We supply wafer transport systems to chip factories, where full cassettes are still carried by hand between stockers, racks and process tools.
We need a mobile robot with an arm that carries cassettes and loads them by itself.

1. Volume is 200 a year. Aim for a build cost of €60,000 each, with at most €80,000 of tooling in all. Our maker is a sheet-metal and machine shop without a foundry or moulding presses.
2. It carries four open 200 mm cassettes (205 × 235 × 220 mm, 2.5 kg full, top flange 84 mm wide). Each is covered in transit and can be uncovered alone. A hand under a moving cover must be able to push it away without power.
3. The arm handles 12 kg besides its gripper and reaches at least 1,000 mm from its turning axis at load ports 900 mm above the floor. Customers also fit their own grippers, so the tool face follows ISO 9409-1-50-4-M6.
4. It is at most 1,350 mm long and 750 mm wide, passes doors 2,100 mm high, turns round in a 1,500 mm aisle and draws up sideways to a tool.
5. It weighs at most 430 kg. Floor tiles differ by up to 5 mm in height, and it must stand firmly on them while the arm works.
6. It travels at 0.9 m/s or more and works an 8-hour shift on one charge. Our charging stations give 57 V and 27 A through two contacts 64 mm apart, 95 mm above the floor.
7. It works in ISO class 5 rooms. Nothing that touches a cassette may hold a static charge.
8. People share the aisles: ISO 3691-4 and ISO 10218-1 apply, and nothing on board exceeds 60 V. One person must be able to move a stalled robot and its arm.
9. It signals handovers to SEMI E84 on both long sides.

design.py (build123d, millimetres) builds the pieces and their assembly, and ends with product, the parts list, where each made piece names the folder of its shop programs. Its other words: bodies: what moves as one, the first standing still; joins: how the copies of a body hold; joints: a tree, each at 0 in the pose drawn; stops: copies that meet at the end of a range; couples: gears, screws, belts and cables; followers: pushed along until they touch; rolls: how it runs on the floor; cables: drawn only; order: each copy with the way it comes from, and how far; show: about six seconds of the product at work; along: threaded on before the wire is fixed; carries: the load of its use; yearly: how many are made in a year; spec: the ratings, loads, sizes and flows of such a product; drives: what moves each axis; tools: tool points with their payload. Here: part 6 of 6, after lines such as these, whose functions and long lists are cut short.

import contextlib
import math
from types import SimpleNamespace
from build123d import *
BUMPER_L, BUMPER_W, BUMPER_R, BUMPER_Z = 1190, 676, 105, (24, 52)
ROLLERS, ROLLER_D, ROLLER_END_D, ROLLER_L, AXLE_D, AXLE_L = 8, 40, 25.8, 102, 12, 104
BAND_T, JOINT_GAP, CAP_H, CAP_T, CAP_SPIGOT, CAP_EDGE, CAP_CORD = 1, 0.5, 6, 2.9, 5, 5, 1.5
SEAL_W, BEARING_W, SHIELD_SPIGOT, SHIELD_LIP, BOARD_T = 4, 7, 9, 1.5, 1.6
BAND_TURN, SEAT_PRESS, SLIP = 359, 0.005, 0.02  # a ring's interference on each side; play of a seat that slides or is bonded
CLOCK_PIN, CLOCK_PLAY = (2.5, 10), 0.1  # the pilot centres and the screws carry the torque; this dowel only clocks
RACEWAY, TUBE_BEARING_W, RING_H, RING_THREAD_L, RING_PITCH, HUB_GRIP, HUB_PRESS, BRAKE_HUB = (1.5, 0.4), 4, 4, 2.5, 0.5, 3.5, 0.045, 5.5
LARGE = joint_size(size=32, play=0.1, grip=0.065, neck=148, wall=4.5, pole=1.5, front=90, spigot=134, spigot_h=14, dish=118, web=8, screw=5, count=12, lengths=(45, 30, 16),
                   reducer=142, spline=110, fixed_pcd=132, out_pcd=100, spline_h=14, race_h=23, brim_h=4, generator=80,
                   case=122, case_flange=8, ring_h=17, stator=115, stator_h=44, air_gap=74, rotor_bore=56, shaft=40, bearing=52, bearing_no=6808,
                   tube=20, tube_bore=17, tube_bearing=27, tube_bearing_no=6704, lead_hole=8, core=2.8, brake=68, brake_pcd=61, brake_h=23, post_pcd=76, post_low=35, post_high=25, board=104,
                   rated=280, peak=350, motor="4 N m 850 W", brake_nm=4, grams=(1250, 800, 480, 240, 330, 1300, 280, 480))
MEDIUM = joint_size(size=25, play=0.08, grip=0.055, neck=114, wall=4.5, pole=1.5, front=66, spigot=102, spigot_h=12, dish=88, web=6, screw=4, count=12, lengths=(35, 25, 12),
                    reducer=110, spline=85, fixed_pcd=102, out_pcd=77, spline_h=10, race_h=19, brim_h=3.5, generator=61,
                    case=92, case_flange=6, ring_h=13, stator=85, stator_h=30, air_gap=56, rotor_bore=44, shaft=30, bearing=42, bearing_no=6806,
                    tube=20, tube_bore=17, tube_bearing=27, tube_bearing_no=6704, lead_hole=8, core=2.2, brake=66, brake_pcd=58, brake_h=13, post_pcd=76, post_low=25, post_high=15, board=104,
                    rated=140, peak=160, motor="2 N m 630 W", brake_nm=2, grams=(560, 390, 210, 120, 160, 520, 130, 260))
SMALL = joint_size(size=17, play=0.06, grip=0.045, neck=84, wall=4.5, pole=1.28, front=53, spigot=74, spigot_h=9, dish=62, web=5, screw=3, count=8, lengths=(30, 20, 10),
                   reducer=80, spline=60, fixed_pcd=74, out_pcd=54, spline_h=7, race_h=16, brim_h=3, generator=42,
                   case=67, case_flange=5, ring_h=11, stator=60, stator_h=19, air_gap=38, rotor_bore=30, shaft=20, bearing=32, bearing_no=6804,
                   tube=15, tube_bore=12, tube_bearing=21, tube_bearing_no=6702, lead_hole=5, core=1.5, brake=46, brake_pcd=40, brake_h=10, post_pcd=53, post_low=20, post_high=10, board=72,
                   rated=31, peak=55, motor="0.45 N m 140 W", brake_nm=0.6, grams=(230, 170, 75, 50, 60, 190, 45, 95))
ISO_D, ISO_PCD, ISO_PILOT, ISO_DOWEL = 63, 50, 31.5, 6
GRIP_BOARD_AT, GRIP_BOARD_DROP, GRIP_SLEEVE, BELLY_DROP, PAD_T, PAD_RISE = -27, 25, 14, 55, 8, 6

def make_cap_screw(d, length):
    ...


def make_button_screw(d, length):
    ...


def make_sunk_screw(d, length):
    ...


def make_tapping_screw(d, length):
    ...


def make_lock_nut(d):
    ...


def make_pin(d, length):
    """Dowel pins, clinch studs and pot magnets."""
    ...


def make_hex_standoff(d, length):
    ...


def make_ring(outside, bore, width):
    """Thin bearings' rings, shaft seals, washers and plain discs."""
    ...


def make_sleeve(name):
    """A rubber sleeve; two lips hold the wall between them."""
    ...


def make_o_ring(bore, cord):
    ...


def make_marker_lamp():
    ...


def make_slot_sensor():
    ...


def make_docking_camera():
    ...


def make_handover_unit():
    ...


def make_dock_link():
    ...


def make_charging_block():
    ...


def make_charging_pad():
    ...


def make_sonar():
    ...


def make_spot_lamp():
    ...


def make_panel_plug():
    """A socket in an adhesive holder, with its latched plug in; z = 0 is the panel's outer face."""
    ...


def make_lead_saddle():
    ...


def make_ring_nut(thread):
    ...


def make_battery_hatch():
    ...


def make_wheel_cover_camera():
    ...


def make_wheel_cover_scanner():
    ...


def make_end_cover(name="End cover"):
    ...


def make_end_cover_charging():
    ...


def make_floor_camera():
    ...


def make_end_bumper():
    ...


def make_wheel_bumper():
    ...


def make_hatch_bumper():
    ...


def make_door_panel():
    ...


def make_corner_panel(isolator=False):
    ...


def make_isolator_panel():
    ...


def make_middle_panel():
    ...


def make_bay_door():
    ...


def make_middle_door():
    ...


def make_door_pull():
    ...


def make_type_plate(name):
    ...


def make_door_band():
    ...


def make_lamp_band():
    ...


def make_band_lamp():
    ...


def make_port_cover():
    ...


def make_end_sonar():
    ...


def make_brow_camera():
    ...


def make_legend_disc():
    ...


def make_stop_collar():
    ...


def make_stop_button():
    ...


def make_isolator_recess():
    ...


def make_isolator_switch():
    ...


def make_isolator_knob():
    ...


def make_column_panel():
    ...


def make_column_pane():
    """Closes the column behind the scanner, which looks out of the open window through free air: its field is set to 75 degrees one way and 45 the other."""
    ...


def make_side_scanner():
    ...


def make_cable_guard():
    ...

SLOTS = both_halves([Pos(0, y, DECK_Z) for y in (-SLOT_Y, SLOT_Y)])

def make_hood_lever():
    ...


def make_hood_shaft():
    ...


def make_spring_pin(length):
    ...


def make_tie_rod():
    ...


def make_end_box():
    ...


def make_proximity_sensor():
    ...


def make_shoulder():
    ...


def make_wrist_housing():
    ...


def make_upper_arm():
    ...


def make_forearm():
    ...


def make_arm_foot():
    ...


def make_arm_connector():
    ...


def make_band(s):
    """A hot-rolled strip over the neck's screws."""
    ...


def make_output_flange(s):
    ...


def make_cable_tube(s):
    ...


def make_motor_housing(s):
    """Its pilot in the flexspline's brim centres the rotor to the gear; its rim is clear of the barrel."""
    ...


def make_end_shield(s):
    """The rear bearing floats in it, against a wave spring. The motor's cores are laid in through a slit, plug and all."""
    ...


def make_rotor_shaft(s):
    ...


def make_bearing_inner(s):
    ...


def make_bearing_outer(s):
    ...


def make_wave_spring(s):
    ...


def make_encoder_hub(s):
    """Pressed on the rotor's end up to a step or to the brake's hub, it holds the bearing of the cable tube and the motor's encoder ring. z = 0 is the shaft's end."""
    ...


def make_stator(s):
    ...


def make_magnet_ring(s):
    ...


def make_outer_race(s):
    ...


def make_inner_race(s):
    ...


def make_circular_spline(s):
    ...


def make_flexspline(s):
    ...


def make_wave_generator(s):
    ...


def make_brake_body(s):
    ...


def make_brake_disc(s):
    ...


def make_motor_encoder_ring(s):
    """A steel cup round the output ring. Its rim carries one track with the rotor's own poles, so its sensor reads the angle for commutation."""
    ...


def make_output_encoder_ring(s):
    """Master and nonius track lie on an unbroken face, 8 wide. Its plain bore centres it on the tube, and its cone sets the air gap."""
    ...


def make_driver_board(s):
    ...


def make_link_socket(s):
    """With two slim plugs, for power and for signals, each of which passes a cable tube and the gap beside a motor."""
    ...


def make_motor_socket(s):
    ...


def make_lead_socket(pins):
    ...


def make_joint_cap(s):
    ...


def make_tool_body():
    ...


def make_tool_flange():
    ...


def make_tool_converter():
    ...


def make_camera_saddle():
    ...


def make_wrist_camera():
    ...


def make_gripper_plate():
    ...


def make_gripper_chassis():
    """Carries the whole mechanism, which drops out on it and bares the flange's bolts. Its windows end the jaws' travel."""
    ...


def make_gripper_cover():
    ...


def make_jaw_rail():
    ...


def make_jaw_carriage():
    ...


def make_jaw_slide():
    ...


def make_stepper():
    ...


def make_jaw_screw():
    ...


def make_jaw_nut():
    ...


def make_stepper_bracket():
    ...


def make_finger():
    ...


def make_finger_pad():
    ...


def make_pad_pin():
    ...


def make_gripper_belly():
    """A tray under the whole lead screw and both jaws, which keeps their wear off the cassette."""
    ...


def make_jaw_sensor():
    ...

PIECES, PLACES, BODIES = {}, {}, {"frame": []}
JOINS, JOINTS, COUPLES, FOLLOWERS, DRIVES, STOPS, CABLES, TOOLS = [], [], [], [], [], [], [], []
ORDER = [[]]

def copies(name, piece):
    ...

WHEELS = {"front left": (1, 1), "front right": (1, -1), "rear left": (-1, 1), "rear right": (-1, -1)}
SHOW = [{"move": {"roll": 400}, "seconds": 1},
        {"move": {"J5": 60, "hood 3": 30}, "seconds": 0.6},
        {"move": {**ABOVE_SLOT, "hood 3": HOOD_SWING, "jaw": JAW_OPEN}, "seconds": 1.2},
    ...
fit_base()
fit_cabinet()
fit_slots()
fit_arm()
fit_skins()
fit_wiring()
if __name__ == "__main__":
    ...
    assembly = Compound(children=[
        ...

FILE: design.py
        *copies("Stud M4x15", make_pin(4, 15)),  # Stud M4x15
        *copies("Hood lever", make_hood_lever()),  # Hood lever
        *copies("Lock nut M4", make_lock_nut(4)),  # Lock nut M4
        *copies("Hood shaft", make_hood_shaft()),  # Hood shaft
        *copies("Spring pin 3x22", make_spring_pin(22)),  # Spring pin 3x22
        *copies("Spring pin 3x16", make_spring_pin(16)),  # Spring pin 3x16
        *copies("Tie rod", make_tie_rod()),  # Tie rod
        *copies("End box", make_end_box()),  # End box
        *copies("Dowel 6x16", make_pin(6, 16)),  # Dowel 6x16
        *copies("Arm foot", make_arm_foot()),  # Arm foot
        *copies("Cap screw M10x30", make_cap_screw(10, 30)),  # Cap screw M10x30
        *copies("Arm connector", make_arm_connector()),  # Arm connector
        *copies("Shoulder", make_shoulder()),  # Shoulder
        *copies("Dowel 2.5x10", make_pin(*CLOCK_PIN)),  # Dowel 2.5x10
        *copies("Motor housing 32", make_motor_housing(LARGE)),  # Motor housing 32
        *copies("Input seal 32", make_ring(LARGE.bearing - 4, LARGE.shaft, SEAL_W)),  # Input seal 32
        *copies("Bearing 6808 outer ring", make_bearing_outer(LARGE)),  # Bearing 6808 outer ring
        *copies("Bearing 6808 inner ring", make_bearing_inner(LARGE)),  # Bearing 6808 inner ring
        *copies("Stator 32", make_stator(LARGE)),  # Stator 32
        *copies("Rotor shaft 32", make_rotor_shaft(LARGE)),  # Rotor shaft 32
        *copies("Magnet ring 32", make_magnet_ring(LARGE)),  # Magnet ring 32
        *copies("Wave spring 32", make_wave_spring(LARGE)),  # Wave spring 32
        *copies("End shield 32", make_end_shield(LARGE)),  # End shield 32
        *copies("Wide lead sleeve", make_sleeve("Wide lead sleeve")),  # Wide lead sleeve
        *copies("Lead sleeve", make_sleeve("Lead sleeve")),  # Lead sleeve
        *copies("Sunk screw M3x8", make_sunk_screw(3, 8)),  # Sunk screw M3x8
        *copies("Brake body 32", make_brake_body(LARGE)),  # Brake body 32
        *copies("Brake disc 32", make_brake_disc(LARGE)),  # Brake disc 32
        *copies("Cap screw M2.5x30", make_cap_screw(2.5, 30)),  # Cap screw M2.5x30
        *copies("Encoder hub 20", make_encoder_hub(LARGE)),  # Encoder hub 20
        *copies("Bearing 6704 outer ring", make_ring(LARGE.tube_bearing, LARGE.tube_race + 0.5, TUBE_BEARING_W)),  # Bearing 6704 outer ring
        *copies("Bearing 6704 inner ring", make_ring(LARGE.tube_race, LARGE.tube, TUBE_BEARING_W)),  # Bearing 6704 inner ring
        *copies("Motor encoder ring 20", make_motor_encoder_ring(LARGE)),  # Motor encoder ring 20
        *copies("Hex standoff M3x35", make_hex_standoff(3, 35)),  # Hex standoff M3x35
        *copies("Outer race 32", make_outer_race(LARGE)),  # Outer race 32
        *copies("Inner race 32", make_inner_race(LARGE)),  # Inner race 32
        *copies("Circular spline 32", make_circular_spline(LARGE)),  # Circular spline 32
        *copies("Flexspline 32", make_flexspline(LARGE)),  # Flexspline 32
        *copies("Wave generator 32", make_wave_generator(LARGE)),  # Wave generator 32
        *copies("Tube seal 32", make_ring(LARGE.shaft + 2, LARGE.tube - SLIP, SEAL_W)),  # Tube seal 32
        *copies("Cap screw M5x45", make_cap_screw(5, 45)),  # Cap screw M5x45
        *copies("Output seal 32", make_ring(LARGE.reducer + 2, LARGE.spigot - LARGE.play, SEAL_W)),  # Output seal 32
        *copies("Output flange 32", make_output_flange(LARGE)),  # Output flange 32
        *copies("Cable tube 32", make_cable_tube(LARGE)),  # Cable tube 32
        *copies("Cap screw M5x30", make_cap_screw(5, 30)),  # Cap screw M5x30
        *copies("Output encoder ring 20", make_output_encoder_ring(LARGE)),  # Output encoder ring 20
        *copies("Driver board 104", make_driver_board(LARGE)),  # Driver board 104
        *copies("Link socket 104", make_link_socket(LARGE)),  # Link socket 104
        *copies("Motor socket 104", make_motor_socket(LARGE)),  # Motor socket 104
        *copies("Brake socket", make_lead_socket(2)),  # Brake socket
        *copies("Hex standoff M3x25", make_hex_standoff(3, 25)),  # Hex standoff M3x25
        *copies("Sunk screw M5x16", make_sunk_screw(5, 16)),  # Sunk screw M5x16
        *copies("Joint band 32", make_band(LARGE)),  # Joint band 32
        *copies("Joint cap 32", make_joint_cap(LARGE)),  # Joint cap 32
        *copies("Cap seal 32", make_o_ring(LARGE.reducer - 2.5, CAP_CORD)),  # Cap seal 32
        *copies("Sealing screw M3x8", make_sunk_screw(3, 8)),  # Sealing screw M3x8
        *copies("Upper arm", make_upper_arm()),  # Upper arm
        *copies("Motor housing 25", make_motor_housing(MEDIUM)),  # Motor housing 25
        *copies("Input seal 25", make_ring(MEDIUM.bearing - 4, MEDIUM.shaft, SEAL_W)),  # Input seal 25
        *copies("Bearing 6806 outer ring", make_bearing_outer(MEDIUM)),  # Bearing 6806 outer ring
        *copies("Bearing 6806 inner ring", make_bearing_inner(MEDIUM)),  # Bearing 6806 inner ring
        *copies("Stator 25", make_stator(MEDIUM)),  # Stator 25
        *copies("Rotor shaft 25", make_rotor_shaft(MEDIUM)),  # Rotor shaft 25
        *copies("Magnet ring 25", make_magnet_ring(MEDIUM)),  # Magnet ring 25
        *copies("Wave spring 25", make_wave_spring(MEDIUM)),  # Wave spring 25
        *copies("End shield 25", make_end_shield(MEDIUM)),  # End shield 25
        *copies("Brake body 25", make_brake_body(MEDIUM)),  # Brake body 25
        *copies("Brake disc 25", make_brake_disc(MEDIUM)),  # Brake disc 25
        *copies("Cap screw M2.5x20", make_cap_screw(2.5, 20)),  # Cap screw M2.5x20
        *copies("Outer race 25", make_outer_race(MEDIUM)),  # Outer race 25
        *copies("Inner race 25", make_inner_race(MEDIUM)),  # Inner race 25
        *copies("Circular spline 25", make_circular_spline(MEDIUM)),  # Circular spline 25
        *copies("Flexspline 25", make_flexspline(MEDIUM)),  # Flexspline 25
        *copies("Wave generator 25", make_wave_generator(MEDIUM)),  # Wave generator 25
        *copies("Tube seal 25", make_ring(MEDIUM.shaft + 2, MEDIUM.tube - SLIP, SEAL_W)),  # Tube seal 25
        *copies("Cap screw M4x35", make_cap_screw(4, 35)),  # Cap screw M4x35
        *copies("Output seal 25", make_ring(MEDIUM.reducer + 2, MEDIUM.spigot - MEDIUM.play, SEAL_W)),  # Output seal 25
        *copies("Output flange 25", make_output_flange(MEDIUM)),  # Output flange 25
        *copies("Cable tube 25", make_cable_tube(MEDIUM)),  # Cable tube 25
        *copies("Cap screw M4x25", make_cap_screw(4, 25)),  # Cap screw M4x25
        *copies("Hex standoff M3x15", make_hex_standoff(3, 15)),  # Hex standoff M3x15
        *copies("Forearm", make_forearm()),  # Forearm
        *copies("Motor housing 17", make_motor_housing(SMALL)),  # Motor housing 17
        *copies("Input seal 17", make_ring(SMALL.bearing - 4, SMALL.shaft, SEAL_W)),  # Input seal 17
        *copies("Bearing 6804 outer ring", make_bearing_outer(SMALL)),  # Bearing 6804 outer ring
        *copies("Bearing 6804 inner ring", make_bearing_inner(SMALL)),  # Bearing 6804 inner ring
        *copies("Stator 17", make_stator(SMALL)),  # Stator 17
        *copies("Rotor shaft 17", make_rotor_shaft(SMALL)),  # Rotor shaft 17
        *copies("Magnet ring 17", make_magnet_ring(SMALL)),  # Magnet ring 17
        *copies("Wave spring 17", make_wave_spring(SMALL)),  # Wave spring 17
        *copies("End shield 17", make_end_shield(SMALL)),  # End shield 17
        *copies("Brake body 17", make_brake_body(SMALL)),  # Brake body 17
        *copies("Brake disc 17", make_brake_disc(SMALL)),  # Brake disc 17
        *copies("Cap screw M2.5x16", make_cap_screw(2.5, 16)),  # Cap screw M2.5x16
        *copies("Encoder hub 15", make_encoder_hub(SMALL)),  # Encoder hub 15
        *copies("Bearing 6702 outer ring", make_ring(SMALL.tube_bearing, SMALL.tube_race + 0.5, TUBE_BEARING_W)),  # Bearing 6702 outer ring
        *copies("Bearing 6702 inner ring", make_ring(SMALL.tube_race, SMALL.tube, TUBE_BEARING_W)),  # Bearing 6702 inner ring
        *copies("Motor encoder ring 15", make_motor_encoder_ring(SMALL)),  # Motor encoder ring 15
        *copies("Hex standoff M3x20", make_hex_standoff(3, 20)),  # Hex standoff M3x20
        *copies("Outer race 17", make_outer_race(SMALL)),  # Outer race 17
        *copies("Inner race 17", make_inner_race(SMALL)),  # Inner race 17
        *copies("Circular spline 17", make_circular_spline(SMALL)),  # Circular spline 17
        *copies("Flexspline 17", make_flexspline(SMALL)),  # Flexspline 17
        *copies("Wave generator 17", make_wave_generator(SMALL)),  # Wave generator 17
        *copies("Tube seal 17", make_ring(SMALL.shaft + 2, SMALL.tube - SLIP, SEAL_W)),  # Tube seal 17
        *copies("Cap screw M3x30", make_cap_screw(3, 30)),  # Cap screw M3x30
        *copies("Output seal 17", make_ring(SMALL.reducer + 2, SMALL.spigot - SMALL.play, SEAL_W)),  # Output seal 17
        *copies("Output flange 17", make_output_flange(SMALL)),  # Output flange 17
        *copies("Cable tube 17", make_cable_tube(SMALL)),  # Cable tube 17
        *copies("Cap screw M3x20", make_cap_screw(3, 20)),  # Cap screw M3x20
        *copies("Output encoder ring 15", make_output_encoder_ring(SMALL)),  # Output encoder ring 15
        *copies("Driver board 72", make_driver_board(SMALL)),  # Driver board 72
        *copies("Link socket 72", make_link_socket(SMALL)),  # Link socket 72
        *copies("Motor socket 72", make_motor_socket(SMALL)),  # Motor socket 72
        *copies("Hex standoff M3x10", make_hex_standoff(3, 10)),  # Hex standoff M3x10
        *copies("Joint band 25", make_band(MEDIUM)),  # Joint band 25
        *copies("Joint cap 25", make_joint_cap(MEDIUM)),  # Joint cap 25
        *copies("Cap seal 25", make_o_ring(MEDIUM.reducer - 2.5, CAP_CORD)),  # Cap seal 25
        *copies("Wrist housing", make_wrist_housing()),  # Wrist housing
        *copies("Sunk screw M3x10", make_sunk_screw(3, 10)),  # Sunk screw M3x10
        *copies("Joint band 17", make_band(SMALL)),  # Joint band 17
        *copies("Joint cap 17", make_joint_cap(SMALL)),  # Joint cap 17
        *copies("Cap seal 17", make_o_ring(SMALL.reducer - 2.5, CAP_CORD)),  # Cap seal 17
        *copies("Tool body", make_tool_body()),  # Tool body
        *copies("Tool flange", make_tool_flange()),  # Tool flange
        *copies("Tool converter", make_tool_converter()),  # Tool converter
        *copies("Sunk screw M3x12", make_sunk_screw(3, 12)),  # Sunk screw M3x12
        *copies("Camera saddle", make_camera_saddle()),  # Camera saddle
        *copies("Sunk screw M4x25", make_sunk_screw(4, 25)),  # Sunk screw M4x25
        *copies("Wrist camera", make_wrist_camera()),  # Wrist camera
        *copies("Button screw M3x10", make_button_screw(3, 10)),  # Button screw M3x10
        *copies("Gripper plate", make_gripper_plate()),  # Gripper plate
        *copies("Dowel 6x12", make_pin(6, 12)),  # Dowel 6x12
        *copies("Gripper cover", make_gripper_cover()),  # Gripper cover
        *copies("Tapping screw 2.9x13", make_tapping_screw(2.9, 13)),  # Tapping screw 2.9x13
        *copies("Sunk screw M6x16", make_sunk_screw(6, 16)),  # Sunk screw M6x16
        *copies("Gripper chassis", make_gripper_chassis()),  # Gripper chassis
        *copies("Gripper sleeve", make_sleeve("Gripper sleeve")),  # Gripper sleeve
        *copies("Jaw rail", make_jaw_rail()),  # Jaw rail
        *copies("Jaw carriage", make_jaw_carriage()),  # Jaw carriage
        *copies("Cap screw M3x8", make_cap_screw(3, 8)),  # Cap screw M3x8
        *copies("Stepper bracket", make_stepper_bracket()),  # Stepper bracket
        *copies("Stepper", make_stepper()),  # Stepper
        *copies("Jaw screw", make_jaw_screw()),  # Jaw screw
        *copies("Button screw M3x6", make_button_screw(3, 6)),  # Button screw M3x6
        *copies("Jaw slide", make_jaw_slide()),  # Jaw slide
        *copies("Dowel 6x24", make_pin(6, 24)),  # Dowel 6x24
        *copies("Jaw nut", make_jaw_nut()),  # Jaw nut
        *copies("Jaw sensor", make_jaw_sensor()),  # Jaw sensor
        *copies("Hex standoff M3x55", make_hex_standoff(3, BELLY_DROP)),  # Hex standoff M3x55
        *copies("Finger", make_finger()),  # Finger
        *copies("Finger pad", make_finger_pad()),  # Finger pad
        *copies("Pad pin", make_pad_pin()),  # Pad pin
        *copies("Gripper belly", make_gripper_belly()),  # Gripper belly
        *copies("Cassette sensor", make_proximity_sensor()),  # Cassette sensor
        *copies("Cable guard", make_cable_guard()),  # Cable guard
        *copies("Isolator panel", make_isolator_panel()),  # Isolator panel
        *copies("Port cover", make_port_cover()),  # Port cover
        *copies("End sonar", make_end_sonar()),  # End sonar
        *copies("Ring nut 18", make_ring_nut(18)),  # Ring nut 18
        *copies("Type plate", make_type_plate("Type plate")),  # Type plate
        *copies("Rating plate", make_type_plate("Rating plate")),  # Rating plate
        *copies("Stud M3x10", make_pin(3, 10)),  # Stud M3x10
        *copies("Isolator recess", make_isolator_recess()),  # Isolator recess
        *copies("Lock nut M3", make_lock_nut(3)),  # Lock nut M3
        *copies("Isolator switch", make_isolator_switch()),  # Isolator switch
        *copies("Isolator knob", make_isolator_knob()),  # Isolator knob
        *copies("Door panel", make_door_panel()),  # Door panel
        *copies("Legend disc", make_legend_disc()),  # Legend disc
        *copies("Stop collar", make_stop_collar()),  # Stop collar
        *copies("Stop button", make_stop_button()),  # Stop button
        *copies("Door band", make_door_band()),  # Door band
        *copies("Lamp band", make_lamp_band()),  # Lamp band
        *copies("Sill sleeve", make_sleeve("Sill sleeve")),  # Sill sleeve
        *copies("Band lamp", make_band_lamp()),  # Band lamp
        *copies("Button screw M3x12", make_button_screw(3, 12)),  # Button screw M3x12
        *copies("Middle panel", make_middle_panel()),  # Middle panel
        *copies("Column panel", make_column_panel()),  # Column panel
        *copies("Column pane", make_column_pane()),  # Column pane
        *copies("Marker lamp", make_marker_lamp()),  # Marker lamp
        *copies("Brow camera", make_brow_camera()),  # Brow camera
        *copies("Side scanner", make_side_scanner()),  # Side scanner
        *copies("Bay door", make_bay_door()),  # Bay door
        *copies("Stud M4x8", make_pin(4, 8)),  # Stud M4x8
        *copies("Door pull", make_door_pull()),  # Door pull
        *copies("Middle door", make_middle_door()),  # Middle door
        *copies("Corner panel", make_corner_panel()),  # Corner panel
        *copies("End cover", make_end_cover()),  # End cover
        *copies("Docking camera", make_docking_camera()),  # Docking camera
        *copies("Slot sensor", make_slot_sensor()),  # Slot sensor
        *copies("Sonar", make_sonar()),  # Sonar
        *copies("Spot lamp", make_spot_lamp()),  # Spot lamp
        *copies("End bumper", make_end_bumper()),  # End bumper
        *copies("Wheel cover camera", make_wheel_cover_camera()),  # Wheel cover camera
        *copies("Edge sleeve", make_sleeve("Edge sleeve")),  # Edge sleeve

        *copies("Panel plug", make_panel_plug()),  # Panel plug
        *copies("Lead saddle", make_lead_saddle()),  # Lead saddle
        *copies("Wheel bumper", make_wheel_bumper()),  # Wheel bumper
        *copies("Wheel cover scanner", make_wheel_cover_scanner()),  # Wheel cover scanner
        *copies("Dock link", make_dock_link()),  # Dock link
        *copies("Battery hatch", make_battery_hatch()),  # Battery hatch
        *copies("Handover unit", make_handover_unit()),  # Handover unit
        *copies("Hatch bumper", make_hatch_bumper()),  # Hatch bumper
        *copies("Floor camera", make_floor_camera()),  # Floor camera
        *copies("End cover charging", make_end_cover_charging()),  # End cover charging
        *copies("Charging block", make_charging_block()),  # Charging block
        *copies("Charging pad", make_charging_pad()),  # Charging pad
    ])

product = {
    "name": "Cleanroom mobile manipulator with four hooded cassette slots",
    "yearly": 200,
    "pieces": {name: PIECES[name] for name in PLACES},
    "bodies": BODIES,
    "joins": JOINS,
    "joints": JOINTS,
    "stops": STOPS,
    "couples": COUPLES,
    "followers": FOLLOWERS,
    "drives": DRIVES,
    "tools": TOOLS,
    # It also drives sideways and turns on the spot: the rollers on the floor lie in a diamond. Only lengthwise travel is listed
    "rolls": {"along": [1, 0, 0], "wheels": [[f"{name} wheel", *(BODIES[f"{name} roller {k + 1}"][0] for k in range(ROLLERS))] for name in WHEELS]},
    # Rails, and what they feed. No mains comes on board, and nothing is over 60 V.
    # - Battery, 51.2 V 100 A: pack > blind-mate socket > main fuse > isolator > first terminal block, on 16 mm2 cores. The 24 V and 12 V converters hang on this
    #   block, each behind its branch fuse. The charging block (57 V 27 A) > charge fuse > charge contactor joins on the pack's side of the isolator. The pack reports charge,
    #   current, temperature and its warnings by CAN, through the socket's signal pins, to the PC, which starts and ends a charge by that contactor, through the IO module.
    # - Drives, 51.2 V 100 A: first block > two contactors in series > second block > arm controller (30 A), each end's two wheel drives (40 A) on 2 x 6 mm2, hood converter and
    #   brake chopper. The precharge resistor bridges the second contactor only, so the first cuts it too. Each wheel drive feeds its motor, brake and encoder through one hybrid
    #   lead, plugged at the drive; the front drives' brake outputs also open the rocker's two locks. CAN comes from the PC, looped from drive to drive.
    # - Arm, 48 V 25 A, to which the controller limits the joints together: controller > arm connector > a loom through all six cable tubes, plugged from driver board to
    #   driver board, on 4 mm2 to the elbow and 2.5 mm2 beyond. Each board drives its joint's motor (orange cores: 2.5 mm2 for 22 A, 1.5 mm2 for 15 A, 0.5 mm2 for 5 A),
    #   pulses its 24 V brake at half duty (black lead) and reads both encoder rings: the output's nonius tracks with an iC-MU, which gives the joint's angle at
    #   power-on, and the motor's single track with an MA730 at its edge. At the loom's end the tool converter makes 24 V 1.2 A for the gripper's bridges.
    # - Hoods, 24 V 6 A: second block > hood converter > the IO module's actuator supply > the bridges of the four slots' boards > hood motors.
    # - Control, 24 V 15 A, which no stop cuts: converter > third block > safety controller, switch, IO module, PC, fans, rescue unit and the arm controller's logic. The loom's
    #   24 V core (1 A) keeps the six driver boards, their encoders, the wrist camera and the gripper's board with its jaw and cassette sensors alive. The IO module feeds the
    #   logic of the slots' boards (motor encoder, two hood sensors, two seat sensors and RFID reader, each on its own plug), start button, display, stack light, the lamps and
    #   sonars of cabinet and column, and each E84 unit through its own 20-core cable. A hub at each end of the base feeds its scanner, the plugs of four skirt panels, each
    #   with its sensors, lamps and length of safety edge, and the logic and safe torque off of its wheel drives (yellow lead).
    # - Ethernet with PoE: PC > switch > arm controller, safety controller, wireless client, both brow cameras, both side scanners, and a switch at each end of the base,
    #   which serves its scanner, floor camera and two docking cameras.
    # - Radio, 12 V 5 A: converter > wireless client > antenna.
    # - Stop circuit: both stop buttons, the four scanners and the safety edges are inputs of the safety controller. It has arm and wheels brake under power, sets safe torque
    #   off, and drops both contactors and the precharge relay. That cuts wheels, joints, gripper and hoods; the brakes and the rocker's locks close.
    #   Each wheel's sin/cos encoder also goes, from its drive, to a safe input of the hub. From all four the safety controller has speed and direction, and switches the scanners'
    #   fields: 0.8 m at full speed, down to 50 mm for docking, which it allows only under 0.1 m/s.
    # - Rescue, 24 V 5 A from the rescue unit's own battery, only with the key turned and the contactors open: the key chooses wheels or arm, and the guarded button, held, opens
    #   their brakes. For the wheels it feeds the blue lead. For the arm, the controller puts these 24 V on the loom, at which the boards open their brakes and short their motors,
    #   so that the arm is moved by hand and sinks slowly. The hoods need no power: their clutches slip under a hand.
    # - Static: cassette > dissipative guides > their screws > carrier plate > earth strap (green) > deck > frame > antistatic rollers > floor. In the gripper: dissipative pads >
    #   fingers > rail > tool flange > the screen of the loom's signal core > frame.
    "cables": CABLES,
    "order": ORDER[0],
    "show": SHOW,
    "carries": [{"on": [f"Carrier plate-{k + 1}" for k in range(len(SLOTS))], "newtons": 4 * 25}],  # four full 200 mm cassettes
    "spec": {"size": [BUMPER_L, BUMPER_W, None], "grams": 350000,
             "volts": 48, "watts": 350, "run_hours": 8,  # the mean draw of a shift, from 85% of the pack
             "loads": [{"on": f"Finger-{k}", "newtons": 60} for k in (1, 2)], "mates": [["Tool flange-1", f"PCD {ISO_PCD}"]]},
}
